**Kick-off: CNC rotary indexing table**

Our machining-centre customers want a fourth axis that they can set on the table of a vertical machine. It turns work to a commanded angle about a horizontal axis and locks it for cutting. We plan 400 a year.

**Place on the machine**
- Its axis lies along the table's 14 mm T-slots (DIN 650), 135 ± 0.05 mm above the table, to match the tailstock.
- At most 250 mm high, and 480 mm across the slots with the cable outlet.
- At most 60 kg with its work fixture.
- The machine supplies a 200 V three-phase servo drive, 24 V DC, air at 5 bar and oil at 25 bar. Electric and air lines must reach a junction 1.8 m away; the oil hose is the machine's.
- Coolant and chips are everywhere.

**Duty**
- Endless rotation, at least 40 rpm.
- 60 N m continuous and 130 N m peak at the faceplate.
- Locked against 150 N m while cutting. With power and air off, unbalanced work must not turn the table.
- 65 kg of overhung work, 7 kN of thrust along the axis, onto the faceplate, and 350 N m of tilting moment.
- Free play when new at most 2 arc minutes. Wear must be taken up without removing the spindle.

**Work holding**
- Existing chucks need a nose of 100 h7 with a 55 H7 bore. Existing clamps need a 160 mm faceplate with 12 mm T-slots (DIN 650) and a 50 H7 bore.
- Bars of 35 mm must pass through when the power clamp is off.
- The main job is blanks with a 50 mm through bore, clamped through that bore behind the customer's slotted washer. Blank and washer are 111 to 112 mm long together. A 10 mm hole, 40 mm off centre, is free for driving.
- Pull at least 3.5 kN, kept if oil pressure fails. Release at least 1.5 mm.

We are a machine-tool accessory maker with machining, grinding, sheet cutting and assembly in house. Foundries, forges, moulders, gear cutters, spring makers, heat treaters and bearing and drive dealers are within reach.

## Design

**Turning it, and keeping it still with the power off**

The awkward demand is that unbalanced work must not turn the table when power and air are both gone. A direct-drive motor would have to give the full 130 N m itself and would need a second, spring-applied brake. A worm drive needs far less from the motor and from a brake on it, and if the lead angle is small, friction helps to hold the table.

I take a single-start worm of module 2 and 40 mm pitch diameter. Its lead angle is atan(6.28 / (π × 40)) = 2.9°. At a friction of 0.05 that gives about 50% efficiency. A 750 W servo gives 2.4 N m at 3,000 rpm. For 60 N m continuous the ratio must be at least 60 / (2.4 × 0.5) = 50, and for 40 rpm at most 75. I choose 60:1, which gives 50 rpm and 72 N m.

Sixty teeth of module 2 make a 120 mm wheel, so the axes are 80 mm apart. The worm could lie above or below the spindle. Above, its 74 mm bearing carrier would reach 135 + 80 + 37 = 252 mm, over the height limit before it has any wall round it. Below, the worm's axis is 55 mm above the table, and the 80 mm motor flange clears the table by 15 mm. The motor sits in line with the worm. The whole is 416 mm across, inside the 480, so a belt to fold the motor back would bring nothing.

At 130 N m the teeth carry 130 / 0.06 = 2.2 kN. The wheel is tin bronze and throated, so that it touches the worm along lines. The worm is nitrided 31CrMoV9. A throat must sit centrally on its worm, so a shim behind the front bearing cup is ground to suit at assembly.

For wear, the worm's two flanks have leads that differ by 0.2 mm, so its thread thickens toward the motor. Each millimetre of inward shift closes the gap by 0.2 / 6.28 = 0.032 mm. Worm, bearing pair and motor all hang on one retainer, which stands 6 mm off the housing on four set screws and is locked by four bolts. Those 6 mm take up 0.19 mm.

**A spindle that goes in from the front**

Two taper roller bearings carry the spindle, with bores of 100 and 70 mm. Mounted back to back, their load lines cross the axis about 90 mm apart, so the tilting moment puts 350 / 0.09 = 3.9 kN on each. Face to face in the same places, the distance would be about 50 mm and the load 7 kN. A ground sleeve behind the rear cone sets the preload, which I plan at 3 kN.

The front bearing seat is 140 mm and the wheel 127 mm. So the spindle enters the housing with its front bearing and wheel already fitted. The spindle is 42CrMo4 with a 40 mm bore.

**Locking with thin plates**

Four friction faces of 66 mm mean radius lock the spindle. A ring piston in a 156 mm bore, round a 62 mm hub, has 16,090 mm² and gives 8.0 kN at 5 bar. Five return springs take 0.7 kN, and I allow 0.65 kN for seals and the bending of the plates. With 6.7 kN and a friction of 0.10 the torque is 4 × 0.10 × 6,700 × 0.066 = 177 N m. One disc with two faces would give 88 N m and fail.

So there are two discs on the spindle and two stator plates on the housing, all of 0.5 mm spring steel with 0.25 mm gaps. The piston's stroke is 1 mm. The stator plates are screwed down through slit straps in their rims, which bend with the stroke but carry torque without play.

**Pulling the blank back**

Holding the blank by oil pressure would drop it when the pressure fails. A spring therefore pulls the drawbar and oil releases it. The die spring has 379 N/mm and is 5.5 mm compressed at rest, 1 mm of it by a washer. With a 111 to 112 mm stack the drawbar grips 3 to 2 mm short of its 8 mm stroke, where the spring gives 4.0 to 4.4 kN. At the released end it pushes with 5.1 kN. Oil on the 55 mm piston gives 5.9 kN at 25 bar.

Without the washer a 111 mm stack would be held with 3.6 kN, only 3% over the need, and with 3.2 kN by a spring that is 10% weak. So the washer is ground to bring each measured spring to 4.0 kN there: 2.2 mm for that weak one, and none for one that is 10% strong.

The cylinder is screwed into the spindle and turns with it, fed through a rotary union. The clamping force thus closes within the spindle and never crosses the main bearings.

**Making 400 a year**

The housing is sand-cast iron, which asks for draft, a cored oil chamber and seats bored in line. Rear plate and fixture plate are milled from aluminium 7075. The rear plate is hard anodised, as the clamp's piston slides on its hub, and painted outside. The motor cover is sand-cast aluminium. It holds roughly 0.8 litre of metal, about 2 kg against 5.5 kg in iron. Spindle, worm, rings, pistons and cylinder parts are turned, and spindle and worm are ground where bearings and seals run. Discs, stator plates and gasket are laser cut. The wheel's teeth are milled on five axes, which needs no special hob for the two leads but is slow; whether it keeps up with 400 a year is still to be worked out. Bearings, seals, motor, valve, pressure switch, union, the drawbar's spring and the conduit are bought.

**Building it**

The shim goes in first, then the spindle with front bearing and wheel. Rear bearing, sleeve, front ring, rear seal and the plate pack follow. The worm unit is wound into mesh and the motor keyed in. Return springs and the rear plate with its piston close the back. The cylinder unit is built on the bench, with the ground washer under its spring. It comes next, then faceplate and fixture, the drawbar head and the union. The motor cover is wired on the bench. Its cable loops let it stand 130 mm off the housing while the plugs are screwed on, and it then closes over its gasket. Guide blocks and oil plugs come last.

**Check against the brief**

Three changes required below before release are not in the model yet: a larger motor with a brake, in place of the 750 W motor without one, more bearing preload, and a sleeve for bar work.

- Centre height 135 ± 0.05 mm: nominal met; the tolerance is to be tested on machined housings.
- Height 226 mm over the fill plug and 228 mm over the work stops as they turn, width 416 mm over the cable elbow and 437 mm over the conduit's first bend: met as drawn. The larger motor with its brake may lengthen the cover by at most 480 − 437 = 43 mm, to be checked when it is chosen.
- Mass: met as drawn. It is 56.5 kg against 60. Fixture ring, fixture plate and rear plate are solid aluminium 7075 and weigh 1.2 + 0.8 + 1.2 = 3.2 kg. In steel and iron they would weigh 8.6 kg and bring the whole to 56.5 + 8.6 − 3.2 = 61.9 kg, though their faces would mark less soon. The larger motor, its brake and a longer cover add an estimated 2 kg, which makes 58.5 kg, to be weighed.
- Speed 3,000 / 60 = 50 rpm against 40, endless: met.
- Peak torque: the motor's peak of about 7 N m covers 130 N m, as it gives 7 × 60 × 0.38 = 160 N m even at a friction of 0.08. I rate the wheel at 147 N m, with an estimated 260 MPa on its flanks, to be tested. At a friction of 0.05 the motor could give it 210 N m, so the drive must limit the torque. The 5.7 N m needed at 0.08 would still load the wheel with 171 N m at 0.05, which it must be shown to carry before release.
- Continuous torque: missed. It is 72 N m at a friction of 0.05, but only 55 N m at 0.08, which slow running may bring. Before release the motor must therefore give 60 / (60 × 0.38) = 2.6 N m, which takes the next size up on the same 80 mm flange. The friction itself is to be tested.
- Locking: to be tested. It is 177 N m at 5 bar if friction reaches 0.10. At 4.5 bar, where the pressure switch closes, 156 N m remain. The four M8 faceplate screws hold 4 × 16 kN × 0.1 × 0.039 m = 250 N m. The drive pin sees 150 / 0.04 = 3,750 N, or 48 MPa in shear and about 170 MPa in bending, as it stands 9 mm out. Its hole in the aluminium plate sees up to 3,750 / (10 × 15) + 6 × 3,750 × 12 / (10 × 15²) = 145 MPa, about a third of the yield stress of 7075. Strap stress, estimated under 500 MPa, and the grip of the M4 screws that hold the stator plates are to be tested.
- Power and air off: missed. The worm holds as long as friction at rest stays above tan 2.9° = 0.05, which vibration may undercut, and the mesh keeps its free play. Before release the motor must have a spring-applied brake: 2.4 N m holds 2.4 × 60 = 144 N m even without friction, but makes motor and cover longer. Still to be worked out are that length, the cable loops inside the cover, a plug for the brake's two cores, as the motor's pins are all taken, and the room for them in gland and conduit.
- Work load: tilting, thrust, preload and weight add up to 3.9 + 7 + 3 + 0.6 = 14.5 kN, against a static rating of about 110 kN for the smaller bearing: met. But 7 kN of thrust is over twice the preload and may slacken the rear bearing, so the sleeve must be ground for more than 7 / 2 = 3.5 kN. Stiffness is to be tested.
- Free play: 0.03 mm at 60 mm radius is 1.7 arc minutes, to be tested round the wheel. Wear is taken up from the motor side: met.
- Nose 100 h7 with 55 H7 bore, 160 mm faceplate with 12 mm T-slots and 50 H7 bore, 14 h7 guide blocks for the table slots: met. Bore 40 mm for 35 mm bars: met. With the cylinder off its neck seal would have nothing to run on, so a turned sleeve goes in the box and is screwed into the spindle in the cylinder's place. It repeats the cylinder's 52 mm neck, its spigot and its M42 thread round a 36 mm bore, which leaves 1.8 mm of wall at the thread's relief. The model shows the table with its cylinder, and so without this sleeve.
- Release 2 to 3 mm: met for the stated stack, whose 50 mm bore lets the 36 mm drawbar head through. Pull 4.0 to 4.4 kN: met, as the washer is ground to each spring. Friction at the piston's O-ring may take 0.1 kN of that, which leaves 4.0 − 0.1 = 3.9 kN against 3.5. A shorter stack is held more weakly, down to 2.1 kN, or to 1.1 × 379 × 4.5 = 1.9 kN by a spring that is 10% strong and so has no washer.
- Lines: 2 m of conduit for a junction 1.8 m away, met. Sealing against coolant is to be tested.

design.py (build123d, millimetres) builds the pieces and their assembly, and ends with product, the parts list, where each made piece names the folder of its shop programs. Its other words: bodies: what moves as one, the first standing still; joins: how the copies of a body hold; joints: a tree, each at 0 in the pose drawn; flexible: thin and springy; stops: copies that meet at the end of a range; couples: gears, screws, belts and cables; springs: their two ends; order: each copy with the way it comes from, and how far; show: about six seconds of the product at work; stands: false if it is held, hung or bolted down; mounted: what a wall, door or bench holds; bends: pressed aside as the other moves; part_of: the larger machine; in_place: wound, tied or threaded where it sits; carries: the load of its use; yearly: how many are made in a year; spec: the ratings, loads, sizes and flows of such a product; harnesses: wires and cables with their ends, holds and runs, cut to length; fills: oil, gas, sand, potting or vacuum in a vessel, not drawn. Part 1 of 3:

FILE: design.py
"""CNC rotary indexing table, 160 faceplate: 60:1 dual-lead worm drive, twin-disc air clamp, spring-pulled drawbar."""
from collections import namedtuple
from math import asin, atan2, cos, degrees, hypot, pi, radians, sin, sqrt, tan, tau

from build123d import *


# Standards and fits
G18, G14, G38 = 9.728, 13.157, 16.662  # ISO 228 pipe threads
PITCH = {3: 0.5, 4: 0.7, 5: 0.8, 6: 1, 8: 1.25, 10: 1.5, 20: 1.5, 25: 1.5, 35: 1.5, 42: 1.5, G18: 0.907, G14: 1.337, G38: 1.337}
CLEAR = {4: 4.5, 5: 5.5, 6: 6.6, 8: 9, 10: 11}  # ISO 273 clearance holes
COUNTERBORE = {5: 9.5, 8: 14, 10: 17.5}
COUNTERSINK = 2.24  # ISO 10642 head, in diameters
GRIP, SLIP, RUN = 0.02, 0.03, 0.08  # on the shaft: an m5 bearing seat, the play of a spigot and of a piston
EDGE = 0.5
CORD, GLAND_W, GLAND_H = 3, 4, 2.5  # O-ring and its groove
THIN_CORD, THIN_W, THIN_H = 2, 2.7, 1.5
RELIEF = 3  # width of thread and grinding reliefs
Bearing = namedtuple("Bearing", "bore od width ball")
Tapered = namedtuple("Tapered", "bore od width cup race")  # cup: the outer ring's width; race: its least bore
LeadIn = namedtuple("LeadIn", "d long")  # a step of a turned piece that tapers off to d, for a seal to pass
Ring = namedtuple("Ring", "bore od width")
Screws = namedtuple("Screws", "size length spots")
Groove = namedtuple("Groove", "z width mouth root")
Socket = namedtuple("Socket", "thread cup long")


def circle(d, count, start=0):
    """Evenly spaced places on a bolt circle."""
    return [polar(d / 2, start + 360 * k / count) for k in range(count)]


def polar(r, angle):
    return r * cos(radians(angle)), r * sin(radians(angle))


def corners(u, v):
    return [(u, v), (-u, v), (-u, -v), (u, -v)]


def length(steps):
    return sum(long for _, long in steps)


# Housing: the rear face is x = 0, the spindle runs along x over y = 0
BASE = 5  # the guide blocks stand out of the base
CENTRE, TOP, LEDGE = BASE + 135, BASE + 220, BASE + 25
SHOULDER_R, FAR, FRONT, FOOT = 88, 115, 137, 147
FLANGE, LUG, LUG_R, CAST_R = 25, 23, 10, 5
CLAMP_SLOT_W, CLAMP_SLOT_DEEP, CLAMP_SLOT_END = 18, 8, 72  # for toe clamps when it lies face up
REAR_SLOT_Z, REAR_SLOT_W, REAR_SLOT_DEEP, REAR_SLOT_END = BASE + 36, 28, 13, 86
KEYWAY_W, KEYWAY_DEEP = 14, 5  # for 14 h7 guide blocks
CHAMBER_D, CHAMBER_X, WEB_BORE, TROUGH_D, TROUGH_END = 132, 58, 92, 54, 52  # oil bath
BATH_VENT_AT, BATH_VENT_DEEP = (92, CENTRE + 45), 73  # it breathes into the motor cover, out of the coolant
FILL_AT, FILL_THREAD, FILL_COLLAR, EYE_AT, EYE_THREAD = (94, 0), 20, 32, (90, 64), 10
FILL_RING = Ring(FILL_THREAD, 26, 1.5)
SIGHT_AT, SIGHT_D, SIGHT_DEEP, SIGHT_BORE, SIGHT_WAY = (75, CENTRE - 8), 20, 10, 12, 28
DRAIN_AT = (-15, BASE + 35)
AIR_Y, AIR_X, AIR_SLANT, AIR_PLUG, VALVE_X, SWITCH_X = 100, 12.5, 10, 5, 56, 86  # clamp air drillings

# Worm drive
MODULE, TEETH, PRESSURE_ANGLE, CENTRES, BACKLASH = 2, 60, 20, 80, 0.03
WORM_PITCH_D, LEAD, DEDENDUM = 2 * CENTRES - MODULE * TEETH, pi * MODULE, 1.2 * MODULE
LEAD_SPREAD = 0.2  # between the two flanks: the thread thickens toward the motor, so each mm inward takes up 0.032 of backlash
WORM_X, WORM_Z, WORM_FACE, WORM_TURNS = 71, CENTRE - CENTRES, 44, 4  # turns to each side
WHEEL_D, WHEEL_W, WHEEL_BORE, WHEEL_GRIP, WHEEL_RECESS = 127, 24, 72, 0.05, 7  # r6 in H7: it stays tight when warm
WHEEL_OUT, WHEEL_IN = [(WHEEL_D, WHEEL_W)], [(100, WHEEL_RECESS), (WHEEL_BORE, WHEEL_W - WHEEL_RECESS)]  # turned pieces: (diameter, length)
WHEEL_X, THROAT_R = WORM_X - WHEEL_W / 2, WORM_PITCH_D / 2 - MODULE
WHEEL_SCREWS = Screws(6, 25, circle(87, 10))

# Servo 80 flange with a DIN 6885 key
MOTOR_SQ, MOTOR_LONG, MOTOR_FLANGE, MOTOR_SPIGOT, MOTOR_SHAFT, MOTOR_SHAFT_L = 80, 112, 8, 70, 19, 35
KEY_W, KEY_DEEP, KEY_L = 6, 2.8, 27
MOTOR_SCREWS = Screws(6, 16, circle(90, 4, 45))

# Retainer and worm shaft
WORM_BEARING, FAR_BEARING, WORM_SEAL = Bearing(35, 62, 14, 8), Ring(20, 42, 12), Ring(32, 65, 10)
RETAINER_D, RETAINER_Y, RETAINER_FLANGE, STAND_OFF, RIB = 74, 54, 12, 6, 4
MOTOR_Y = FAR + STAND_OFF + RETAINER_FLANGE
RIB_Y = RETAINER_Y + WORM_BEARING.width
NUT_Y, WORM_SEAL_Y, FAR_BEARING_Y = RIB_Y + RIB + WORM_BEARING.width, 122, -70
RETAINER_OUT = [(RETAINER_D - SLIP, FAR + STAND_OFF - RETAINER_Y), (110, RETAINER_FLANGE)]
RETAINER_IN = [(WORM_BEARING.od, WORM_BEARING.width), (54, RIB), (WORM_BEARING.od, WORM_SEAL_Y - WORM_SEAL.width - RIB_Y - RIB),
               (WORM_SEAL.od, MOTOR_Y - WORM_SEAL_Y + WORM_SEAL.width - 4), (MOTOR_SPIGOT, 4)]
BEARING_SPACER_OUT, BEARING_SPACER_IN = [(42, RIB)], [(WORM_BEARING.bore + 0.1, RIB)]  # ground to the pair's preload, so that the nut is tightened solid
RETAINER_GROOVE = Groove(52, GLAND_W, RETAINER_D, RETAINER_D - 2 * GLAND_H)
RETAINER_SCREWS, JACK_SCREWS = Screws(6, 30, corners(46, 17)), Screws(6, 16, corners(48.5, 6))
WORM_START = FAR_BEARING_Y - 6
WORM_OUT = [(FAR_BEARING.bore + GRIP / 2, 6 + FAR_BEARING.width), (26, 19), (34, 17), (WORM_PITCH_D + 2 * MODULE, WORM_FACE), (34, 26), (42, 6),
            (WORM_BEARING.bore, 48), (WORM_SEAL.bore, 22), LeadIn(29, 3)]
FLATS_W, WORM_FLATS, WORM_FLATS_Y = 14, 22, -48  # a spanner holds the worm against its nut
WORM_END = WORM_START + length(WORM_OUT)
WORM_IN = [(0, length(WORM_OUT) - MOTOR_SHAFT_L), (MOTOR_SHAFT, MOTOR_SHAFT_L)]
CLIP_GROOVE = Groove(FAR_BEARING_Y - 1.3, 1.3, FAR_BEARING.bore + GRIP, 19)  # DIN 471
NUT_D, NUT_W, NUT_GRUB_Z = 52, 12, 7
NUT_RELIEF = Groove(NUT_Y - RELIEF - 0.5, RELIEF, WORM_BEARING.bore, 32.7)
KEY_RELIEF = Groove(WORM_END - KEY_L - RELIEF, RELIEF, MOTOR_SHAFT, 26)

# Spindle on two taper roller bearings, back to back; nose 100 h7 with a 55 H7 bore
FRONT_BEARING, REAR_BEARING, CUP_ANGLE = Tapered(100, 140, 25, 20, 125.5), Tapered(70, 100, 20, 16, 88.5), 12
FRONT_SEAL, REAR_SEAL = Ring(100, 120, 12), Ring(80, 105, 10)
SPINDLE_X, REAR_CUP_X, FRONT_CUP_X, COLLAR_W, NOSE_X = 23, 54, 102, 7, 157
COLLAR_X = FRONT_CUP_X + FRONT_BEARING.width
SHIM = Ring(CHAMBER_D, FRONT_BEARING.od - 0.5, 1)  # behind the front cup, ground to suit: it centres the wheel's throat on the worm
SHIM_X = FRONT_CUP_X - SHIM.width
REGISTER_D, REGISTER_L, NECK_THREAD, NECK_THREAD_L = 44, 5, 42, 18
SPINDLE_OUT = [(REAR_BEARING.bore + GRIP / 2, WHEEL_X - SPINDLE_X), (WHEEL_BORE + WHEEL_GRIP, WHEEL_W),
               (FRONT_BEARING.bore - 0.5, FRONT_CUP_X - WHEEL_X - WHEEL_W), (FRONT_BEARING.bore + GRIP, FRONT_BEARING.width), (110, COLLAR_W),
               (FRONT_SEAL.bore - 0.01, NOSE_X - COLLAR_X - COLLAR_W - 1.5), LeadIn(98.5, 1.5)]
SPINDLE_IN = [(REGISTER_D, REGISTER_L), (NECK_THREAD, NECK_THREAD_L + RELIEF), (40, 88), (55, 20)]
SPINDLE_GROOVES = [Groove(length(SPINDLE_OUT[:k + 1]) - RELIEF, RELIEF, SPINDLE_OUT[k][0], round(SPINDLE_OUT[k][0]) - 1) for k in (0, 1, 3)]
NECK_RELIEF = Groove(REGISTER_L + NECK_THREAD_L, RELIEF + 1, 40, NECK_THREAD + 0.5)
SLEEVE_L = REAR_CUP_X - REAR_BEARING.width - SPINDLE_X  # ground to the bearings' preload of 3 kN
SLEEVE_OUT, SLEEVE_IN = [LeadIn(77, 3), (REAR_SEAL.bore, SLEEVE_L - 3)], [(REAR_BEARING.bore + SLIP, SLEEVE_L)]
SLEEVE_GROOVE = Groove(5, THIN_W, REAR_BEARING.bore, REAR_BEARING.bore + 2 * THIN_H)

# Front ring
RING_D, RING_T = 164, 14
RING_X = COLLAR_X + 2
RING_OUT = [(FRONT_BEARING.od - SLIP, FRONT - RING_X), (RING_D, RING_T)]
RING_IN = [(FRONT_SEAL.od, length(RING_OUT) - 2), (FRONT_SEAL.bore + 2, 2)]
RING_GROOVE = Groove(2, GLAND_W, FRONT_BEARING.od, FRONT_BEARING.od - 2 * GLAND_H)
RING_SCREWS, RING_SINK = Screws(5, 16, circle(151, 8, 22.5)), 6

# Rear plate and side plate
REAR_W, REAR_H, REAR_T, REBATE_W, REBATE_DEEP, REAR_EDGE, CORNER_R = 172, 166, 14, 4, 1, 1, 3
REAR_SCREWS, REAR_SINK = Screws(8, 20, corners(72, 71)), 8
SIDE_W, SIDE_H, SIDE_T, SIDE_AT = 80, 64, 2, (68, BASE + 52.5)
SIDE_SCREWS, SIDE_RING = Screws(4, 10, corners(32, 24)), 46

# Air clamp: two discs on the spindle, between two stator plates and the housing, give four friction faces
CLAMP_BORE, HUB_D, HUB_X, SPIGOT_X, FRICTION_ID, FRICTION_OD = 156, 62, 13, 4, 126, 138
DISCS, BRAKE_T, BRAKE_GAP, SLIDING_H = 2, 0.5, 0.25, 2.6  # sliding O-rings are squeezed less
CLAMP_STROKE, SPACER_T = 2 * DISCS * BRAKE_GAP, BRAKE_T + 2 * BRAKE_GAP
PACK_PITCH, ANVIL_X = BRAKE_T + SPACER_T, SPINDLE_X - SPACER_T + BRAKE_GAP  # the anvil is the housing's friction face
PACK_X = ANVIL_X - DISCS * PACK_PITCH
WINDOW_D, WINDOWS = 20, circle(102, 12, 15)
STATOR_D, RIM_CIRCLE, STRAPS, SLIT_W, SLIT_ARC, NOTCH_W = 155, 147.5, 5, 1.2, 54, 8.5
SLIT_END_W, SLIT_END_ARC = 4, 18  # each slit widens to both sides of its screw, so that the straps bend evenly and end in a large radius
STATOR_SCREWS, STATOR_SPACER = Screws(4, 10, circle(RIM_CIRCLE, STRAPS)), Ring(4, 8, SPACER_T)
RETURN_D, RETURN_WIRE, RETURN_COILS, RETURN_FREE, RETURN_FITTED = 7.2, 1.4, 10, 27, 21
RETURN_SPOTS, RETURN_HOLE, PISTON_NOSE, PISTON_WEB = circle(RIM_CIRCLE, STRAPS, 180 / STRAPS), 7.5, 4, 8.5
RETURN_X, PISTON_L = PACK_X - PISTON_NOSE, PACK_X - SPIGOT_X
HUB_OUT = [(CLAMP_BORE - RUN, SPIGOT_X), (HUB_D - RUN, HUB_X - SPIGOT_X - 1.5), LeadIn(HUB_D - 1.5, 1.5)]
PISTON_OUT = [(80, 0.5), (CLAMP_BORE - 4, 3.5), (CLAMP_BORE - RUN, PISTON_L - PISTON_NOSE - 5.5), LeadIn(CLAMP_BORE - 1.5, 1.5), (FRICTION_OD, PISTON_NOSE)]
PISTON_IN = [(HUB_D, PISTON_WEB), (FRICTION_ID, PISTON_L - PISTON_WEB)]
CLAMP_GROOVE, PISTON_GROOVE = Groove(10, GLAND_W, CLAMP_BORE, CLAMP_BORE + 2 * SLIDING_H), Groove(1.8, GLAND_W, HUB_D, HUB_D + 2 * SLIDING_H)
NECK_SEAL, NECK_HOLE = Ring(52, 72, 8), 53
HOLDER_D, HOLDER_T = 78, 5
HOLDER_OUT, HOLDER_IN = [(HOLDER_D, HOLDER_T)], [(REGISTER_D + 0.5, HOLDER_T)]
HOLDER_X = SPINDLE_X - DISCS * PACK_PITCH - HOLDER_T
HOLDER_SCREWS = Screws(5, 16, circle(60, 12))

# Faceplate: 50 H7 bore, four DIN 650 T-slots 12
POSE = 78
FACE_D, FACE_T, FACE_BORE, FACE_RECESS = 160, 30, 50, 5
FACE_X = NOSE_X - FACE_RECESS
FACE_OUT, FACE_IN = [(FACE_D, FACE_T)], [(FRONT_SEAL.bore, FACE_RECESS), (FACE_BORE, FACE_T - FACE_RECESS)]
SLOTS, SLOT_W, SLOT_HEAD_W, SLOT_HEAD_H, SLOT_DEEP, SLOT_START = 4, 12, 19, 8, 20, 38
FACE_SCREWS, FACE_SINK = Screws(8, 25, circle(78, SLOTS, 45)), 12

# Fixture
ADAPTER_GAP, ADAPTER_T, ADAPTER_SPIGOT = 3, 18, 6
BUSH, BUSH_GRIP = Ring(18, 24, 18), 0.045  # s7 in a reamed H7 seat
ADAPTER_X = FACE_X + FACE_T - ADAPTER_SPIGOT
ADAPTER_OUT = [(FACE_BORE - SLIP, ADAPTER_SPIGOT), (140, ADAPTER_GAP), (FACE_D, ADAPTER_T), (FACE_BORE - SLIP, 25)]
ADAPTER_IN = [(BUSH.bore + 2, length(ADAPTER_OUT) - BUSH.width - 1), (BUSH.od, BUSH.width + 1)]
PLATE_SQ, PLATE_ACROSS_CORNERS, PLATE_T = 158, 162, 15
PLATE_X = ADAPTER_X + length(ADAPTER_OUT[:3])
FIXTURE_SCREWS, FIXTURE_SINK = Screws(10, 40, circle(116, SLOTS)), 11
PIN_D, PIN_L, PIN_AT = 10, 24, (40, 0)  # it drives the work
STOP_SCREWS, STOP_OUT, STOP_TAP = Screws(3, 12, [(-23, 10), (23, 10)]), 5.5, 9  # two on each cut corner, set with thread-locker

# Drawbar cylinder: it turns with the spindle; a spring pulls the drawbar, oil releases it
CYLINDER_D, CYLINDER_X, CAP_D, CAP_T = 85, -78, 82, 12
DRAW_BORE, DRAW_STROKE, CAP_SPIGOT, DRAW_PISTON_T = 55, 8, 8, 10
DIE_HOLE, DIE_ROD, DIE_FITTED = 40, 20, 70.5  # die spring, 76 free
PULL_WASHER = Ring(DIE_ROD + 2, DIE_HOLE - 1, 1)  # under the die spring, ground to bring it to 4 kN on a 111 mm stack
CYLINDER_OUT = [(CYLINDER_D, -CYLINDER_X - REAR_T - 1), (NECK_SEAL.bore, HOLDER_X + REAR_T - 2), LeadIn(49, 3),
                (REGISTER_D - SLIP, SPINDLE_X + REGISTER_L - EDGE - HOLDER_X), (NECK_THREAD, NECK_THREAD_L)]
CYLINDER_IN = [LeadIn(DRAW_BORE + 1.5, 1.5), (DRAW_BORE, CAP_SPIGOT + DRAW_PISTON_T + DRAW_STROKE - 1.5), (DIE_HOLE, DIE_FITTED + PULL_WASHER.width - DRAW_STROKE)]
CYLINDER_IN += [(DIE_ROD + 2, length(CYLINDER_OUT) - length(CYLINDER_IN))]
CYLINDER_GROOVES = [Groove(57, 1, CYLINDER_D, CYLINDER_D - 1), Groove(length(CYLINDER_OUT[:-1]), RELIEF, NECK_THREAD, 39.7)]
BREATHER_Z, BREATHER_R, BREATHER_SPOT, SPANNER_HOLE = 52, 41, 18, 8
CAP_OUT, CAP_IN = [(CAP_D, CAP_T), (DRAW_BORE - SLIP, CAP_SPIGOT)], [(G38, CAP_T + CAP_SPIGOT - 2), (40, 2)]
CAP_X, DRAW_X = CYLINDER_X - CAP_T, CYLINDER_X + CAP_SPIGOT
CAP_GROOVE = Groove(CAP_T + 2, GLAND_W, DRAW_BORE, DRAW_BORE - 2 * GLAND_H)
CAP_SCREWS, CAP_SINK, CAP_TAP = Screws(5, 25, circle(69, 6, 30)), 5.5, 20
HEAD_SCREW, HEAD_SINK, HEAD_X, HEAD_RECESS = Screws(10, 25, [(0, 0)]), 11, 324, 5
DRAW_OUT = [(DRAW_BORE - RUN, DRAW_PISTON_T), (DIE_ROD, 76), (HEAD_SCREW.size, 16)]
DRAW_GROOVES = [Groove(3, GLAND_W, DRAW_BORE, DRAW_BORE - 2 * GLAND_H), Groove(length(DRAW_OUT[:2]), RELIEF, HEAD_SCREW.size, 7.7)]
DRAW_KEY, DRAW_PILOT = 8, (8.2, 11)  # a key holds the piston while the drawbar is tightened on it, to 25 N m
DRAWBAR_X = DRAW_X + length(DRAW_OUT[:2])
DRAWBAR_OUT, DRAWBAR_TAP = [(BUSH.bore - 0.05, HEAD_X + HEAD_RECESS - DRAWBAR_X)], 20
DRAWBAR_FLATS, DRAWBAR_FLATS_Z = 16, HEAD_X - DRAWBAR_X - 9  # a spanner holds the bar against the head screw
HEAD_OUT = [(31, 10), (36, 12), (31, 3)]
HEAD_IN = [(BUSH.bore, HEAD_RECESS), (CLEAR[HEAD_SCREW.size], length(HEAD_OUT) - HEAD_RECESS - HEAD_SINK), (COUNTERBORE[HEAD_SCREW.size], HEAD_SINK)]
HEAD_GROOVE = Groove(15, 2, 36, 34.5)
UNION_NECK, UNION_D, UNION_T, UNION_HEX, UNION_L = 5, 48, 15, 36, 29
UNION_KEY = 8  # its rotor is tightened by a key through the hose port

# Motor cover, in the x and z of the housing's far face
GASKET_T, COVER_FLANGE, COVER_DEEP, COVER_WALL, COVER_END, COVER_DRAFT, COVER_R = 1, 14, 140, 6, 8, 1, 12
COVER_Y = FAR + GASKET_T + COVER_DEEP
HOOD = [(24, 9), (134, 9), (134, 223), (73, 223), (2, 105), (2, 31)]
COVER_SCREWS, COVER_SINK = Screws(5, 25, [(8, 13), (140.5, 13), (140.5, 115), (140.5, 217), (48, 217), (12, 170)]), 1
VENT_AT = (105, 195)  # the valve's exhaust leaves the cover here
VALVE_L, VALVE_INLET, VALVE_PORT, COIL_D, SWITCH_L, PORT_TAP = 58, 14, 17, 20, 40, 9
BLOCK_L, BLOCK_H, BLOCK_SINK, BLOCK_CORNER = 20, BASE + KEYWAY_DEEP, 5.5, 1  # guide blocks
BLOCK_W = KEYWAY_W - 0.01  # 14 h7, for a DIN 650 table slot
BLOCK_SCREWS = Screws(5, 12, [(13, 0), (134, 0)])

# Sockets, earth points, clip and conduit gland
M8, M12 = Socket(8, 5.6, 7), Socket(12, 8.2, 9)  # IEC 61076-2
MOTOR_SOCKETS, SOCKET_BASE, SOCKET_BASE_H = (72, 100), 20, 3  # power and encoder, behind the flange: fingers pass between their nuts
VALVE_TURN, VALVE_SOCKET_Z, TUBE_D = 30, 44, 4  # inlet and socket lean away from the cover's slanted wall
EARTH_SCREWS, EARTH_WASHER, TAG_T = Screws(4, 10, [(106, 114), (119, 114)]), Ring(4.1, 7.6, 0.9), 0.8  # one lug a screw, on bare metal
EARTH_TAP = EARTH_SCREWS.size, 10, 12.5
BOSS_AT, BOSS_D, BOSS_H, BOSS_DRAFT = (105, 170), 16, 8, 5  # the cover's earth point
CLIP_AT, CLIP_D, CLIP_W, CLIP_T, CLIP_ARM = (119, 181), 10, 10, 1.2, 13
CLIP_SCREW, CLIP_WASHER = Screws(4, 10, [(CLIP_AT[0] - CLIP_ARM, CLIP_AT[1])]), Ring(4.3, 9, 0.8)
ELBOW_AT, ELBOW_THREAD, ELBOW_D, ELBOW_BORE = (102, 128), 25, 28, 18
ELBOW_NECK, ELBOW_R, ELBOW_BEND, ELBOW_CUFF = 16, 45, 45, 14  # the radius suits the screened motor cable
GLAND_SEAL = Ring(14, 20, 10)

# Conduit of nominal width 17, 2 m long, and the tie round its coil
CONDUIT_D, CONDUIT_ROOT, CONDUIT_BORE, CREST_PITCH, CREST_W = 21.2, 18.5, 16.5, 4, 2.4
CUFF_BORE, LATCH_BORE = 21, 20  # the cuff seals on the crests, and latches behind the second
TIE_AT, TIE_W, TIE_T, TIE_TAIL, TIE_HEAD, TURN_PITCH = (-285, 274, 12), 4.8, 1.3, 62, (5.6, 8, 7.9), 22
TIE_TURNS = [(TURN_PITCH, 0), polar(TURN_PITCH, 60), (0, 0)]
TURNS = [[(22, 334, 121), (-19, 316, 106), (-129, 231, 58), (-176, 207, 42)],  # the conduit's way to each of its passes through the tie
         [(-243, 338, 24), (-171, 369, 66), (-104, 313, 102), (-89, 227, 99), (-114, 173, 74), (-216, 171, 38), (-267, 238, 33)],
         [(-252, 340, 45), (-158, 371, 106), (-86, 312, 144), (-55, 207, 132), (-71, 147, 98), (-197, 129, 21), (-261, 194, 12)]]
CONDUIT_END, JACKET_OUT = (-287, 336, 12), 4

BELOW, ABOVE = (Align.CENTER, Align.CENTER, Align.MAX), (Align.CENTER, Align.CENTER, Align.MIN)
FLIP = Rot(180, 0, 0)


def on_spindle(x, angle=0):
    """A place on the spindle's axis, with z toward the faceplate."""
    return Plane((x, 0, CENTRE), (0, 1, 0), (1, 0, 0)).location * Rot(0, 0, angle)


def on_worm(y):
    """A place on the worm's axis, with z toward the motor."""
    return Plane((WORM_X, y, WORM_Z), (1, 0, 0), (0, 1, 0)).location


def on_far_face(x, z, y=FAR):
    return Plane((x, y, z), (1, 0, 0), (0, 1, 0)).location


def spread(place, screws):
    return [place * Pos(*spot) for spot in screws.spots]


NEAR_FACE = Plane.XZ.offset(SHOULDER_R).location
COVER_PLACE = Plane.XZ.offset(-FAR - GASKET_T).location
SIDE_PLACE = NEAR_FACE * Pos(*SIDE_AT)
DRAIN_PLACE = Plane.YZ.offset(FRONT).location * Pos(*DRAIN_AT)
KEYWAY_PLACE = Pos(0, 0, BASE + KEYWAY_DEEP) * FLIP
GALLERY_PLACE = on_spindle(0) * Pos(AIR_Y, 0) * FLIP
AIR_PLACE = on_far_face(AIR_X, CENTRE) * Rot(0, AIR_SLANT, 0) * Pos(0, 0, EDGE)
AIR_TAP = AIR_PLUG, 9, FAR - CLAMP_BORE / 2 + 3
ANVIL_PLACE = on_spindle(ANVIL_X) * FLIP
MOTOR_PLACE = Pos(WORM_X, MOTOR_Y, WORM_Z) * Rot(90, 0, 0)
VALVE_PLACE, SWITCH_PLACE = on_far_face(VALVE_X, CENTRE) * Rot(0, 0, VALVE_TURN), on_far_face(SWITCH_X, CENTRE)
BOSS_PLACE = Pos(*BOSS_AT, COVER_END + BOSS_H - COVER_DEEP)
EARTH_PLACES = [*[on_far_face(*spot) for spot in EARTH_SCREWS.spots], COVER_PLACE * BOSS_PLACE]
CLIP_PLACE, ELBOW_PLACE, TIE_PLACE = on_far_face(*CLIP_AT), on_far_face(*ELBOW_AT, COVER_Y), Pos(TIE_AT) * Rot(90, 0, 0)
POWER_SOCKET, ENCODER_SOCKET = (Pos(0, MOTOR_SQ / 2 + SOCKET_BASE_H + M12.long, -z) * Rot(-90, 0, 0) for z in MOTOR_SOCKETS)  # mouths on their units, with z outward
AIR_INLET, VALVE_SOCKET = Pos(0, -VALVE_PORT, VALVE_INLET) * Rot(90, 0, 0), Pos(0, -COIL_D / 2 - M8.long, VALVE_SOCKET_Z) * Rot(90, 0, 0)
SWITCH_SOCKET, TAG_MOUTH = Pos(0, 0, SWITCH_L + M8.long), Pos(0, -15, 2.3) * Rot(90, 0, 0)
CUFF_SEAT = Pos(-ELBOW_R, 0, ELBOW_NECK) * Rot(0, -ELBOW_BEND, 0) * Pos(ELBOW_R, 0)
BREATHER_PLACE = Pos(BREATHER_R, 0, BREATHER_Z) * Rot(0, 90, 0)
SPANNER_PLACE = Pos(-CYLINDER_D / 2, 0, 45) * Rot(0, -90, 0)
STOP_PLACES = [place for k in range(4) for place in spread(Rot(0, 0, 45 + 90 * k) * Plane.YZ.offset(PLATE_ACROSS_CORNERS / 2).location, STOP_SCREWS)]
HOUSING_SEATS = [  # mouth, diameter, depth
    (on_spindle(FRONT), FRONT_BEARING.od, FRONT - SHIM_X),
    (on_spindle(FRONT), CHAMBER_D, FRONT - CHAMBER_X),
    (on_spindle(FRONT), WEB_BORE, FRONT),
    (on_spindle(0) * FLIP, REAR_BEARING.od, REAR_CUP_X),
    (on_spindle(0) * FLIP, REAR_SEAL.od, SPINDLE_X + REAR_SEAL.width),
    (on_spindle(0) * FLIP, FRICTION_ID, SPINDLE_X),
    (on_spindle(0) * FLIP, CLAMP_BORE, ANVIL_X),
    (on_spindle(0) * FLIP, CLAMP_BORE + 2 * THIN_W, THIN_H),
    (on_worm(FAR), RETAINER_D, FAR - RETAINER_Y + STAND_OFF),
    (on_worm(FAR), FAR_BEARING.od, FAR + SHOULDER_R),
    (on_worm(-SHOULDER_R) * FLIP, SIDE_RING + 2 * THIN_CORD, THIN_H),
    (NEAR_FACE * Pos(*SIGHT_AT), SIGHT_D, SIGHT_DEEP),
    (NEAR_FACE * Pos(*SIGHT_AT), SIGHT_BORE, SIGHT_WAY)]
LEAD_IN, LEAD_IN_L = 0.7, 2  # where a seal enters its bore
HOUSING_LEAD_INS = [(on_spindle(FRONT), FRONT_BEARING.od), (on_spindle(SPINDLE_X) * FLIP, REAR_SEAL.od), (on_worm(FAR), RETAINER_D)]
WEEP_D, WEEP_X, WEEP_R = 5, FLANGE + CLAMP_SLOT_W / 2, 75  # the brake's room drains and breathes into the slot under the base
HOUSING_HOLES = [  # spring pockets and weep holes: mouths, diameter, depth
    ([ANVIL_PLACE * Pos(*spot) for spot in RETURN_SPOTS], RETURN_HOLE, RETURN_X + RETURN_FITTED - ANVIL_X),
    ([ANVIL_PLACE * Pos(0, WEEP_R)], WEEP_D, WEEP_X - ANVIL_X),
    ([Pos(WEEP_X, 0, BASE + CLAMP_SLOT_DEEP) * FLIP], WEEP_D + 1, CENTRE - WEEP_R - BASE - CLAMP_SLOT_DEEP + 3)]
RETAINER_HOLES = [  # a key reaches the nut's locking screws through the first; what passes the seal drains through the second
    (Pos(0, -RETAINER_D / 2, NUT_Y + NUT_GRUB_Z - RETAINER_Y) * Rot(90, 0, 0), 8, 8),
    (Pos(0, MOTOR_SQ / 2, WORM_SEAL_Y + 3 - RETAINER_Y) * Rot(-90, 0, 0), 4, 9)]
HOUSING_TAPS = [  # mouths, thread, tapped depth, drilled depth
    (spread(on_spindle(FRONT), RING_SCREWS), RING_SCREWS.size, 10, 13),
    (spread(on_spindle(0) * FLIP, REAR_SCREWS), REAR_SCREWS.size, 16, 18.5),
    (spread(SIDE_PLACE, SIDE_SCREWS) + spread(ANVIL_PLACE, STATOR_SCREWS), SIDE_SCREWS.size, 10, 12.5),
    ([on_far_face(*spot) for spot in EARTH_SCREWS.spots + CLIP_SCREW.spots], *EARTH_TAP),
    (spread(on_worm(FAR), RETAINER_SCREWS), RETAINER_SCREWS.size, 20, 23),
    ([on_far_face(*spot) for spot in COVER_SCREWS.spots], COVER_SCREWS.size, 13, 16),
    (spread(KEYWAY_PLACE, BLOCK_SCREWS), BLOCK_SCREWS.size, 10, 12.5),
    ([Pos(*FILL_AT, TOP)], FILL_THREAD, 15, 24),
    ([Pos(*EYE_AT, TOP)], EYE_THREAD, 18, 23),
    ([DRAIN_PLACE], G14, 13, FRONT - WORM_X),
    ([on_far_face(*BATH_VENT_AT)], G18, PORT_TAP, BATH_VENT_DEEP),
    ([GALLERY_PLACE], G18, 9.5, SWITCH_X + 6),
    ([on_far_face(VALVE_X, CENTRE), on_far_face(SWITCH_X, CENTRE)], G18, PORT_TAP, FAR - AIR_Y)]


def core(size):
    """Tap drill."""
    return round(size - PITCH[size], 1)


def tapped(size, depth, drilled=None):
    """A tapped hole at each open location."""
    Cylinder(size / 2, depth, align=BELOW, mode=Mode.SUBTRACT)
    Cylinder(core(size) / 2, drilled or depth + 3 * PITCH[size], align=BELOW, mode=Mode.SUBTRACT)


def counterbored(screws, z, sink):
    with Locations(*spread(Pos(0, 0, z), screws)):
        CounterBoreHole(CLEAR[screws.size] / 2, COUNTERBORE[screws.size] / 2, sink)


def hexagon(flats, z, height):
    with BuildPart() as prism:
        with BuildSketch(Plane.XY.offset(z)):
            RegularPolygon(flats / 2, 6, major_radius=False, rotation=30)
        extrude(amount=height)
    return prism.part


def spanner_flats(across, z):
    with Locations((0, 0, z)):
        with PolarLocations(across, 2):
            Box(across, 2 * across, FLATS_W, mode=Mode.SUBTRACT)


def contour(steps, side=1, z=0):
    """The (radius, z) line of a stepped outside (side 1) or bore (side -1), with its edges broken."""
    points = []
    for before, step, after in zip([None, *steps], steps, [*steps[1:], None]):
        r, long = step[0] / 2, step[1]
        first, last = (r and long > 2 * EDGE and (not other or type(other) is tuple and side * (r - other[0] / 2) > EDGE) for other in (before, after))
        if type(step) is LeadIn:
            points += [(r, z if first else z + long)]
        else:
            points += [(r - side * EDGE, z), (r, z + EDGE)] if first else [(r, z)]
            points += [(r, z + long - EDGE), (r - side * EDGE, z + long)] if last else [(r, z + long)]
        z += long
    return points


def half_section(outside, inside=None, grooves=(), z=0):
    """The sketch that a turned piece is revolved from."""
    with BuildSketch(Plane.XZ) as section:
        Polygon(*contour(outside, 1, z), *contour(inside or [(0, length(outside))], -1, z)[::-1], align=None)
        for groove in grooves:
            with Locations(((groove.mouth + groove.root) / 4, groove.z + groove.width / 2)):
                Rectangle(abs(groove.mouth - groove.root) / 2, groove.width, mode=Mode.SUBTRACT)
    return section.sketch


def shoulder_section():
    """What is left off in front of the rear flange to round the shoulder."""
    with BuildSketch(Plane.XZ) as section:
        with Locations((FLANGE, CENTRE + SHOULDER_R)):
            RectangleRounded(FOOT, SHOULDER_R, CAST_R, align=Align.MIN)
    return section.sketch


def oil_trough():
    """The cored room round the worm."""
    with BuildPart() as trough:
        with Locations(on_worm(0)):
            Cylinder(TROUGH_D / 2, 2 * TROUGH_END)
        fillet(trough.edges().sort_by(Axis.Y)[0], CAST_R - 1)
    return trough.part


def make_housing():
    with BuildPart() as housing:
        with BuildSketch(Plane.XZ.offset(SHOULDER_R)):
            Polygon((0, BASE), (FOOT, BASE), (FOOT, LEDGE), (FRONT, LEDGE), (FRONT, TOP), (0, TOP), align=None)
        extrude(amount=-SHOULDER_R - FAR)
        with Locations((FRONT, FAR - LUG, BASE)):
            Box(FOOT - FRONT, LUG, TOP - BASE, align=Align.MIN)
        fillet(housing.edges().filter_by(Axis.X).sort_by_distance((FRONT + 5, FAR - LUG, LEDGE))[0], LUG_R)
        revolve(shoulder_section(), Axis((0, 0, CENTRE), (1, 0, 0)), 90, mode=Mode.SUBTRACT)
        with BuildSketch(Plane.XY.offset(BASE), Plane.XY.offset(TOP - CLAMP_SLOT_DEEP)):
            SlotCenterPoint((FLANGE + CLAMP_SLOT_W / 2, -SHOULDER_R), (FLANGE + CLAMP_SLOT_W / 2, CLAMP_SLOT_END), CLAMP_SLOT_W)
        extrude(amount=CLAMP_SLOT_DEEP, mode=Mode.SUBTRACT)
        with BuildSketch(Plane.YZ):
            SlotCenterPoint((-SHOULDER_R, REAR_SLOT_Z), (REAR_SLOT_END, REAR_SLOT_Z), REAR_SLOT_W)
        extrude(amount=REAR_SLOT_DEEP, mode=Mode.SUBTRACT)
        with Locations((0, 0, BASE)):
            Box(2 * FOOT, KEYWAY_W, KEYWAY_DEEP, align=ABOVE, mode=Mode.SUBTRACT)
        add(oil_trough(), mode=Mode.SUBTRACT)
        for mouth, d, depth in HOUSING_SEATS:
            with Locations(mouth):
                Cylinder(d / 2, depth, align=BELOW, mode=Mode.SUBTRACT)
        for mouth, d in HOUSING_LEAD_INS:
            with Locations(mouth):
                Cone(d / 2, d / 2 + LEAD_IN, LEAD_IN_L, align=BELOW, mode=Mode.SUBTRACT)
        with Locations(on_spindle(CLAMP_GROOVE.z)):
            Cylinder(CLAMP_GROOVE.root / 2, CLAMP_GROOVE.width, align=ABOVE, mode=Mode.SUBTRACT)
        for mouths, size, depth, drilled in HOUSING_TAPS:
            with Locations(*mouths):
                tapped(size, depth, drilled)
        with Locations(AIR_PLACE):
            tapped(*AIR_TAP)
        for mouths, d, depth in HOUSING_HOLES:
            with Locations(*mouths):
                Cylinder(d / 2, depth, align=BELOW, mode=Mode.SUBTRACT)
    return housing.part


def make_spindle():
    with BuildPart() as spindle:
        revolve(half_section(SPINDLE_OUT, SPINDLE_IN, [*SPINDLE_GROOVES, NECK_RELIEF]), Axis.Z)
        for face, screws in (FLIP, HOLDER_SCREWS), (Pos(0, 0, length(SPINDLE_OUT[:2])) * FLIP, WHEEL_SCREWS), (Pos(0, 0, length(SPINDLE_OUT)), FACE_SCREWS):
            with Locations(*spread(face, screws)):
                tapped(screws.size, 2 * screws.size)
    return spindle.part


def make_centring_shim():
    return make_ring(*SHIM)


def make_preload_sleeve():
    """The disc holder presses it on the rear bearing; the rear seal runs on it."""
    with BuildPart() as sleeve:
        revolve(half_section(SLEEVE_OUT, SLEEVE_IN, [SLEEVE_GROOVE]), Axis.Z)
    return sleeve.part


def flank_lead(side):
    return LEAD - side * LEAD_SPREAD / 2


def flank(side, turn, height):
    """Where a flank of the worm's gap lies along the axis, so many turns from the middle and so high over the pitch line."""
    return turn * flank_lead(side) + side * (LEAD / 4 + BACKLASH / 2 + height * tan(radians(PRESSURE_ANGLE)))


def worm_gap(turn):
    """One turn of the gap between the threads."""
    rails = []
    for height, side in corners(DEDENDUM, 1):
        start, end = flank(side, turn, height), flank(side, turn + 1, height)
        rails.append(Edge.make_helix(end - start, end - start, WORM_PITCH_D / 2 + height, (0, 0, start)))
    walls = [Face.make_surface_from_curves(rails[k - 1], rails[k]) for k in range(4)]
    return Solid(Shell(walls + [Face(Wire.make_polygon([rail @ end for rail in rails])) for end in (0, 1)]))


def make_worm_shaft():
    with BuildPart() as worm:
        revolve(half_section(WORM_OUT, WORM_IN, [CLIP_GROOVE, NUT_RELIEF, KEY_RELIEF], WORM_START), Axis.Z)
        with Locations((0, 0, WORM_END)):
            Box(MOTOR_SHAFT / 2 + KEY_DEEP, KEY_W, KEY_L, align=(Align.MIN, Align.CENTER, Align.MAX), mode=Mode.SUBTRACT)
        spanner_flats(WORM_FLATS, WORM_FLATS_Y)
        for turn in range(-WORM_TURNS, WORM_TURNS):
            add(worm_gap(turn), mode=Mode.SUBTRACT)
    return worm.part


def wheel_radius(height, z):
    """Where the worm's cylinder, so high over its pitch line, passes the wheel at z from the middle."""
    return CENTRES - sqrt((WORM_PITCH_D / 2 + height) ** 2 - z ** 2)


def wheel_flank(side, z):
    """Points of the flank that the worm generates, as a rack, in the wheel's section at z."""
    rolling, low = flank_lead(side) * TEETH / tau, wheel_radius(1.05 * MODULE, z)
    points = []
    for share in 0, 0.3, 0.6, 0.95:
        x = low + share * (WHEEL_D / 2 - low)
        r = hypot(CENTRES - x, z)
        along = flank(side, (side < 0) + asin(z / r) / tau, r - WORM_PITCH_D / 2) - side * BACKLASH / 2
        slope = side * tan(radians(PRESSURE_ANGLE)) * (CENTRES - x) / r - flank_lead(side) / tau * z / r ** 2
        y = (x - rolling) / slope  # they touch where the normal meets the rolling point
        points.append(Vector(x, y, z).rotate(Axis.Z, degrees((along - y) / rolling)))
    return points


def wheel_gap():
    """The gap between two teeth."""
    sections = []
    for z in [(WHEEL_W + 1) * k / 4 for k in range(-2, 3)]:
        left, right = wheel_flank(1, z), wheel_flank(-1, z)
        middle = left[0] + right[0]
        with BuildLine() as outline:
            Spline(*left[::-1])
            ThreePointArc(left[0], (*polar(wheel_radius(DEDENDUM, z), degrees(atan2(middle.Y, middle.X))), z), right[0])
            Spline(*right)
            Line(right[-1], left[-1])
        sections.append(Face(outline.wire()))
    with BuildPart() as gap:
        loft(sections)
    return gap.part


def make_worm_wheel():
    """Throated: its teeth wrap the worm and touch it along lines."""
    with BuildPart() as wheel:
        revolve(half_section(WHEEL_OUT, WHEEL_IN), Axis.Z)
        with Locations(*WHEEL_SCREWS.spots):
            Hole(CLEAR[WHEEL_SCREWS.size] / 2)
        with Locations((0, 0, WHEEL_W / 2)):
            Torus(CENTRES, THROAT_R, mode=Mode.SUBTRACT)
            with PolarLocations(0, TEETH):
                add(wheel_gap(), mode=Mode.SUBTRACT)
    return wheel.part


def make_bearing_spacer():
    with BuildPart() as spacer:
        revolve(half_section(BEARING_SPACER_OUT, BEARING_SPACER_IN), Axis.Z)
    return spacer.part


def make_retainer():
    with BuildPart() as retainer:
        revolve(half_section(RETAINER_OUT, RETAINER_IN, [RETAINER_GROOVE]), Axis.Z)
        Box(2 * MOTOR_SQ, MOTOR_SQ, length(RETAINER_OUT), align=ABOVE, mode=Mode.INTERSECT)
        with Locations(*RETAINER_SCREWS.spots):
            Hole(CLEAR[RETAINER_SCREWS.size] / 2)
        with Locations(*JACK_SCREWS.spots, *MOTOR_SCREWS.spots):
            Hole(MOTOR_SCREWS.size / 2)
        for mouth, d, depth in RETAINER_HOLES:
            with Locations(mouth):
                Hole(d / 2, depth)
    return retainer.part


def make_front_ring():
    with BuildPart() as ring:
        revolve(half_section(RING_OUT, RING_IN, [RING_GROOVE]), Axis.Z)
        counterbored(RING_SCREWS, length(RING_OUT), RING_SINK)
    return ring.part


def make_ring(bore, od, thick, screws=None):
    with BuildPart() as ring:
        with BuildSketch():
            Circle(od / 2)
            Circle(bore / 2, mode=Mode.SUBTRACT)
            if screws:
                with Locations(*screws.spots):
                    Circle(CLEAR[screws.size] / 2, mode=Mode.SUBTRACT)
        extrude(amount=thick)
    return ring.part


def make_disc_spacer():
    return make_ring(HOLDER_IN[0][0], HOLDER_D, SPACER_T, HOLDER_SCREWS)


def make_brake_disc():
    """The windows let its rim follow the piston."""
    with BuildPart() as disc:
        add(make_ring(HOLDER_IN[0][0], FRICTION_OD, BRAKE_T, HOLDER_SCREWS))
        with Locations(*WINDOWS):
            Hole(WINDOW_D / 2)
    return disc.part


def make_stator_plate():
    """Its rim is slit into straps, which let it follow the piston and carry the torque without play."""
    with BuildLine() as slit:
        CenterArc((0, 0), (FRICTION_OD + SLIT_W) / 2, (SLIT_END_ARC - SLIT_ARC) / 2, SLIT_ARC - SLIT_END_ARC)
    with BuildLine() as slit_ends:
        for start in -SLIT_ARC / 2, SLIT_ARC / 2 - SLIT_END_ARC:
            CenterArc((0, 0), (FRICTION_OD + SLIT_END_W) / 2, start, SLIT_END_ARC)
    with BuildPart() as plate:
        add(make_ring(FRICTION_ID, STATOR_D, BRAKE_T, STATOR_SCREWS))
        with BuildSketch():
            with PolarLocations(0, STRAPS):
                SlotArc(slit.edge(), SLIT_W)
                for end in slit_ends.edges():
                    SlotArc(end, SLIT_END_W)
            with PolarLocations(STATOR_D / 2, STRAPS, 180 / STRAPS):
                SlotCenterToCenter(STATOR_D - RIM_CIRCLE, NOTCH_W)
        extrude(amount=BRAKE_T, mode=Mode.SUBTRACT)
    return plate.part


def make_return_spring():
    return make_ring(RETURN_D - 2 * RETURN_WIRE, RETURN_D, RETURN_FITTED)


def make_disc_holder():
    with BuildPart() as holder:
        revolve(half_section(HOLDER_OUT, HOLDER_IN), Axis.Z)
        with Locations(*spread(FLIP, HOLDER_SCREWS)):
            CounterSinkHole(CLEAR[HOLDER_SCREWS.size] / 2, COUNTERSINK * HOLDER_SCREWS.size / 2, counter_sink_angle=90)
    return holder.part


def make_clamp_piston():
    with BuildPart() as piston:
        revolve(half_section(PISTON_OUT, PISTON_IN, [PISTON_GROOVE]), Axis.Z)
    return piston.part


def make_rear_plate():
    with BuildPart() as plate:
        with Locations((0, 0, -REBATE_W)):
            Box(REAR_W, REAR_H, REAR_T - REBATE_W, align=BELOW)
        Box(REAR_W - 2 * REBATE_DEEP, REAR_H - 2 * REBATE_DEEP, REBATE_W, align=BELOW)
        fillet(plate.edges().filter_by(Axis.Z), CORNER_R)
        chamfer(plate.edges().group_by(Axis.Z)[0], REAR_EDGE)
        revolve(half_section([(HUB_OUT[0][0], SPIGOT_X + REBATE_W), *HUB_OUT[1:]], z=-REBATE_W), Axis.Z)
        with Locations(Pos(0, 0, -REAR_T) * FLIP):
            CounterBoreHole(NECK_HOLE / 2, NECK_SEAL.od / 2, NECK_SEAL.width + EDGE)
        chamfer(plate.edges(Select.LAST).filter_by(GeomType.CIRCLE).sort_by(Axis.Z)[0], REAR_EDGE)
        chamfer(plate.faces().sort_by(Axis.Z)[-1].inner_wires()[0].edges(), EDGE)
        with Locations(*spread(Pos(0, 0, -REAR_T) * FLIP, REAR_SCREWS)):
            CounterBoreHole(CLEAR[REAR_SCREWS.size] / 2, COUNTERBORE[REAR_SCREWS.size] / 2, REAR_SINK)
    return plate.part


def make_side_plate():
    with BuildPart() as plate:
        with BuildSketch():
            RectangleRounded(SIDE_W, SIDE_H, CORNER_R)
            with Locations(*SIDE_SCREWS.spots):
                Circle(CLEAR[SIDE_SCREWS.size] / 2, mode=Mode.SUBTRACT)
        extrude(amount=SIDE_T)
    return plate.part


def make_faceplate():
    with BuildPart() as plate:
        revolve(half_section(FACE_OUT, FACE_IN), Axis.Z)
        for width, height in (SLOT_W, SLOT_DEEP), (SLOT_HEAD_W, SLOT_HEAD_H):
            with BuildSketch(Plane.XY.offset(FACE_T - SLOT_DEEP)):
                with PolarLocations(FACE_D / 2, SLOTS):
                    SlotCenterToCenter(FACE_D - 2 * SLOT_START, width)
            extrude(amount=height, mode=Mode.SUBTRACT)
        counterbored(FACE_SCREWS, FACE_T, FACE_SINK)
    return plate.part


def make_fixture_ring():
    with BuildPart() as ring:
        revolve(half_section(ADAPTER_OUT, ADAPTER_IN), Axis.Z)
        with Locations(*FIXTURE_SCREWS.spots):
            Hole(CLEAR[FIXTURE_SCREWS.size] / 2)
    return ring.part


def make_fixture_plate():
    with BuildPart() as plate:
        with BuildSketch():
            Rectangle(PLATE_SQ, PLATE_SQ)
            Rectangle(PLATE_ACROSS_CORNERS, PLATE_ACROSS_CORNERS, rotation=45, mode=Mode.INTERSECT)
        extrude(amount=PLATE_T)
        Hole(FACE_BORE / 2)
        counterbored(FIXTURE_SCREWS, PLATE_T, FIXTURE_SINK)
        with Locations(PIN_AT):
            Hole(PIN_D / 2)
        with Locations(*STOP_PLACES):
            tapped(STOP_SCREWS.size, STOP_TAP)
    return plate.part


def make_cylinder():
    with BuildPart() as cylinder:
        revolve(half_section(CYLINDER_OUT, CYLINDER_IN, CYLINDER_GROOVES), Axis.Z)
        with Locations(*spread(FLIP, CAP_SCREWS)):
            tapped(CAP_SCREWS.size, CAP_TAP)
        with Locations(BREATHER_PLACE):
            Cylinder(BREATHER_SPOT / 2, CYLINDER_D / 2, align=ABOVE, mode=Mode.SUBTRACT)
            tapped(G18, PORT_TAP, BREATHER_R - DIE_ROD / 2)
        with Locations(SPANNER_PLACE):
            Hole(SPANNER_HOLE / 2, SPANNER_HOLE)
    return cylinder.part


def make_cylinder_cap():
    with BuildPart() as cap:
        revolve(half_section(CAP_OUT, CAP_IN, [CAP_GROOVE]), Axis.Z)
        with Locations(*spread(FLIP, CAP_SCREWS)):
            CounterBoreHole(CLEAR[CAP_SCREWS.size] / 2, COUNTERBORE[CAP_SCREWS.size] / 2, CAP_SINK)
    return cap.part


def make_pull_washer():
    return make_ring(*PULL_WASHER)


def make_draw_piston():
    with BuildPart() as piston:
        revolve(half_section(DRAW_OUT, grooves=DRAW_GROOVES), Axis.Z)
        Cylinder(DRAW_PILOT[0] / 2, DRAW_PILOT[1], align=ABOVE, mode=Mode.SUBTRACT)
        add(hexagon(DRAW_KEY, 0, DRAW_KEY), rotation=(0, 0, 30), mode=Mode.SUBTRACT)
    return piston.part


def make_drawbar():
    with BuildPart() as bar:
        revolve(half_section(DRAWBAR_OUT), Axis.Z)
        with Locations(FLIP, Pos(0, 0, length(DRAWBAR_OUT))):
            tapped(HEAD_SCREW.size, DRAWBAR_TAP)
        spanner_flats(DRAWBAR_FLATS, DRAWBAR_FLATS_Z)
    return bar.part

def make_drawbar_head():
    with BuildPart() as head:
        revolve(half_section(HEAD_OUT, HEAD_IN, [HEAD_GROOVE]), Axis.Z)
    return head.part


def hood_section(inset, z):
    """The cover's outline at z, drawn in by its draft and by inset."""
    inset += (-z - COVER_FLANGE) * tan(radians(COVER_DRAFT))
    with BuildSketch(Plane.XY.offset(z)) as section:
        Polygon(*HOOD, align=None)
        if inset:
            offset(amount=-inset, kind=Kind.INTERSECTION)
        fillet(section.vertices(), COVER_R - inset)
    return section.sketch.face()


def flange_outline():
    with BuildSketch() as outline:
        with Locations((1, BASE + 1)):
            RectangleRounded(FOOT - 2, TOP - BASE - 2, CAST_R, align=Align.MIN)
    return outline.sketch


def cover_hood(z, draft=0):
    """The solid hood, on a flange that reaches to z and is not yet trimmed."""
    with BuildPart() as hood:
        with BuildSketch(Plane.XY.offset(z)):
            add(flange_outline())
            offset(amount=CORNER_R)
        extrude(amount=-z - COVER_FLANGE, taper=draft)
        loft([hood_section(0, -COVER_FLANGE), hood_section(0, -COVER_DEEP)], ruled=True)
        fillet(hood.faces().filter_by(Plane.XY).sort_by(Axis.Z)[1].inner_wires()[0].edges(), CORNER_R)
        fillet(hood.edges().group_by(Axis.Z)[0], CAST_R)
    return hood.part


def cover_room(stock):
    """The inside, round the earth boss; stock is left on flange and boss."""
    with BuildPart() as room:
        loft([hood_section(COVER_WALL, stock), hood_section(COVER_WALL, COVER_END - COVER_DEEP)], ruled=True)
        fillet(room.edges().group_by(Axis.Z)[0], CORNER_R)
        with BuildSketch(Plane.XY.offset(COVER_END - COVER_DEEP)), Locations(BOSS_AT):
            Circle(BOSS_D / 2)
        extrude(amount=BOSS_H + stock, taper=BOSS_DRAFT, mode=Mode.SUBTRACT)
        fillet(room.faces().sort_by(Axis.Z)[0].inner_wires()[0].edges(), CORNER_R)
    return room.part


def make_motor_cover():
    with BuildPart() as cover:
        add(cover_hood(0))
        extrude(flange_outline(), -COVER_DEEP, mode=Mode.INTERSECT)
        add(cover_room(0), mode=Mode.SUBTRACT)
        with Locations(*spread(Pos(0, 0, COVER_SINK - COVER_FLANGE), COVER_SCREWS)):
            Cylinder(COUNTERBORE[COVER_SCREWS.size] / 2, COVER_FLANGE, align=BELOW, mode=Mode.SUBTRACT)
            Hole(CLEAR[COVER_SCREWS.size] / 2)
        with Locations(ELBOW_AT):
            Hole(ELBOW_THREAD / 2)
        with Locations(VENT_AT):
            Hole(G18 / 2)
        with Locations(BOSS_PLACE):
            tapped(*EARTH_TAP)
    return cover.part


def make_cover_gasket():
    with BuildPart() as gasket:
        with BuildSketch():
            add(flange_outline())
            add(hood_section(COVER_WALL, 0), mode=Mode.SUBTRACT)
            with Locations(*COVER_SCREWS.spots):
                Circle(CLEAR[COVER_SCREWS.size] / 2, mode=Mode.SUBTRACT)
        extrude(amount=GASKET_T)
    return gasket.part


def make_guide_block():
    with BuildPart() as block:
        Box(BLOCK_L, BLOCK_W, BLOCK_H, align=ABOVE)
        chamfer(block.edges().filter_by(Axis.Z), BLOCK_CORNER)
        with Locations((0, 0, BLOCK_H)):
            CounterBoreHole(CLEAR[BLOCK_SCREWS.size] / 2, COUNTERBORE[BLOCK_SCREWS.size] / 2, BLOCK_SINK)
    return block.part


# Bought parts
def make_cap_screw(screws):
    head, key = {3: (5.5, 2.5), 5: (8.5, 4), 6: (10, 5), 8: (13, 6), 10: (16, 8)}[screws.size]
    with BuildPart() as screw:
        Cylinder(head / 2, screws.size, align=ABOVE)
        Cylinder(screws.size / 2, screws.length, align=BELOW)
        chamfer(screw.edges().group_by(Axis.Z)[0] + screw.edges().group_by(Axis.Z)[-1], EDGE)
        add(hexagon(key, screws.size / 2, screws.size), mode=Mode.SUBTRACT)
    return screw.part


def make_button_screw(screws):
    with BuildPart() as screw:
        Cylinder(0.95 * screws.size, 0.55 * screws.size, align=ABOVE)
        fillet(screw.edges().group_by(Axis.Z)[-1], 0.47 * screws.size)
        Cylinder(screws.size / 2, screws.length, align=BELOW)
        add(hexagon(2.5, 0.8, screws.size), mode=Mode.SUBTRACT)
    return screw.part


def make_countersunk_screw(screws):
    with BuildPart() as screw:
        Cone(screws.size / 2, COUNTERSINK * screws.size / 2, (COUNTERSINK - 1) * screws.size / 2, align=BELOW)
        Cylinder(screws.size / 2, screws.length, align=BELOW)
        add(hexagon(3, 0, -2), mode=Mode.SUBTRACT)
    return screw.part


def make_headless(size, long, key):
    """A set screw or a pipe plug."""
    with BuildPart() as screw:
        revolve(half_section([(size, long)], z=-long), Axis.Z)
        add(hexagon(key, 0, -0.4 * long), mode=Mode.SUBTRACT)
    return screw.part


def make_fill_plug():
    with BuildPart() as plug:
        revolve(half_section([(FILL_THREAD, 13), (FILL_COLLAR, 3.5), (22, 1)], z=-13), Axis.Z)
        add(hexagon(10, -3, 8), mode=Mode.SUBTRACT)
    return plug.part
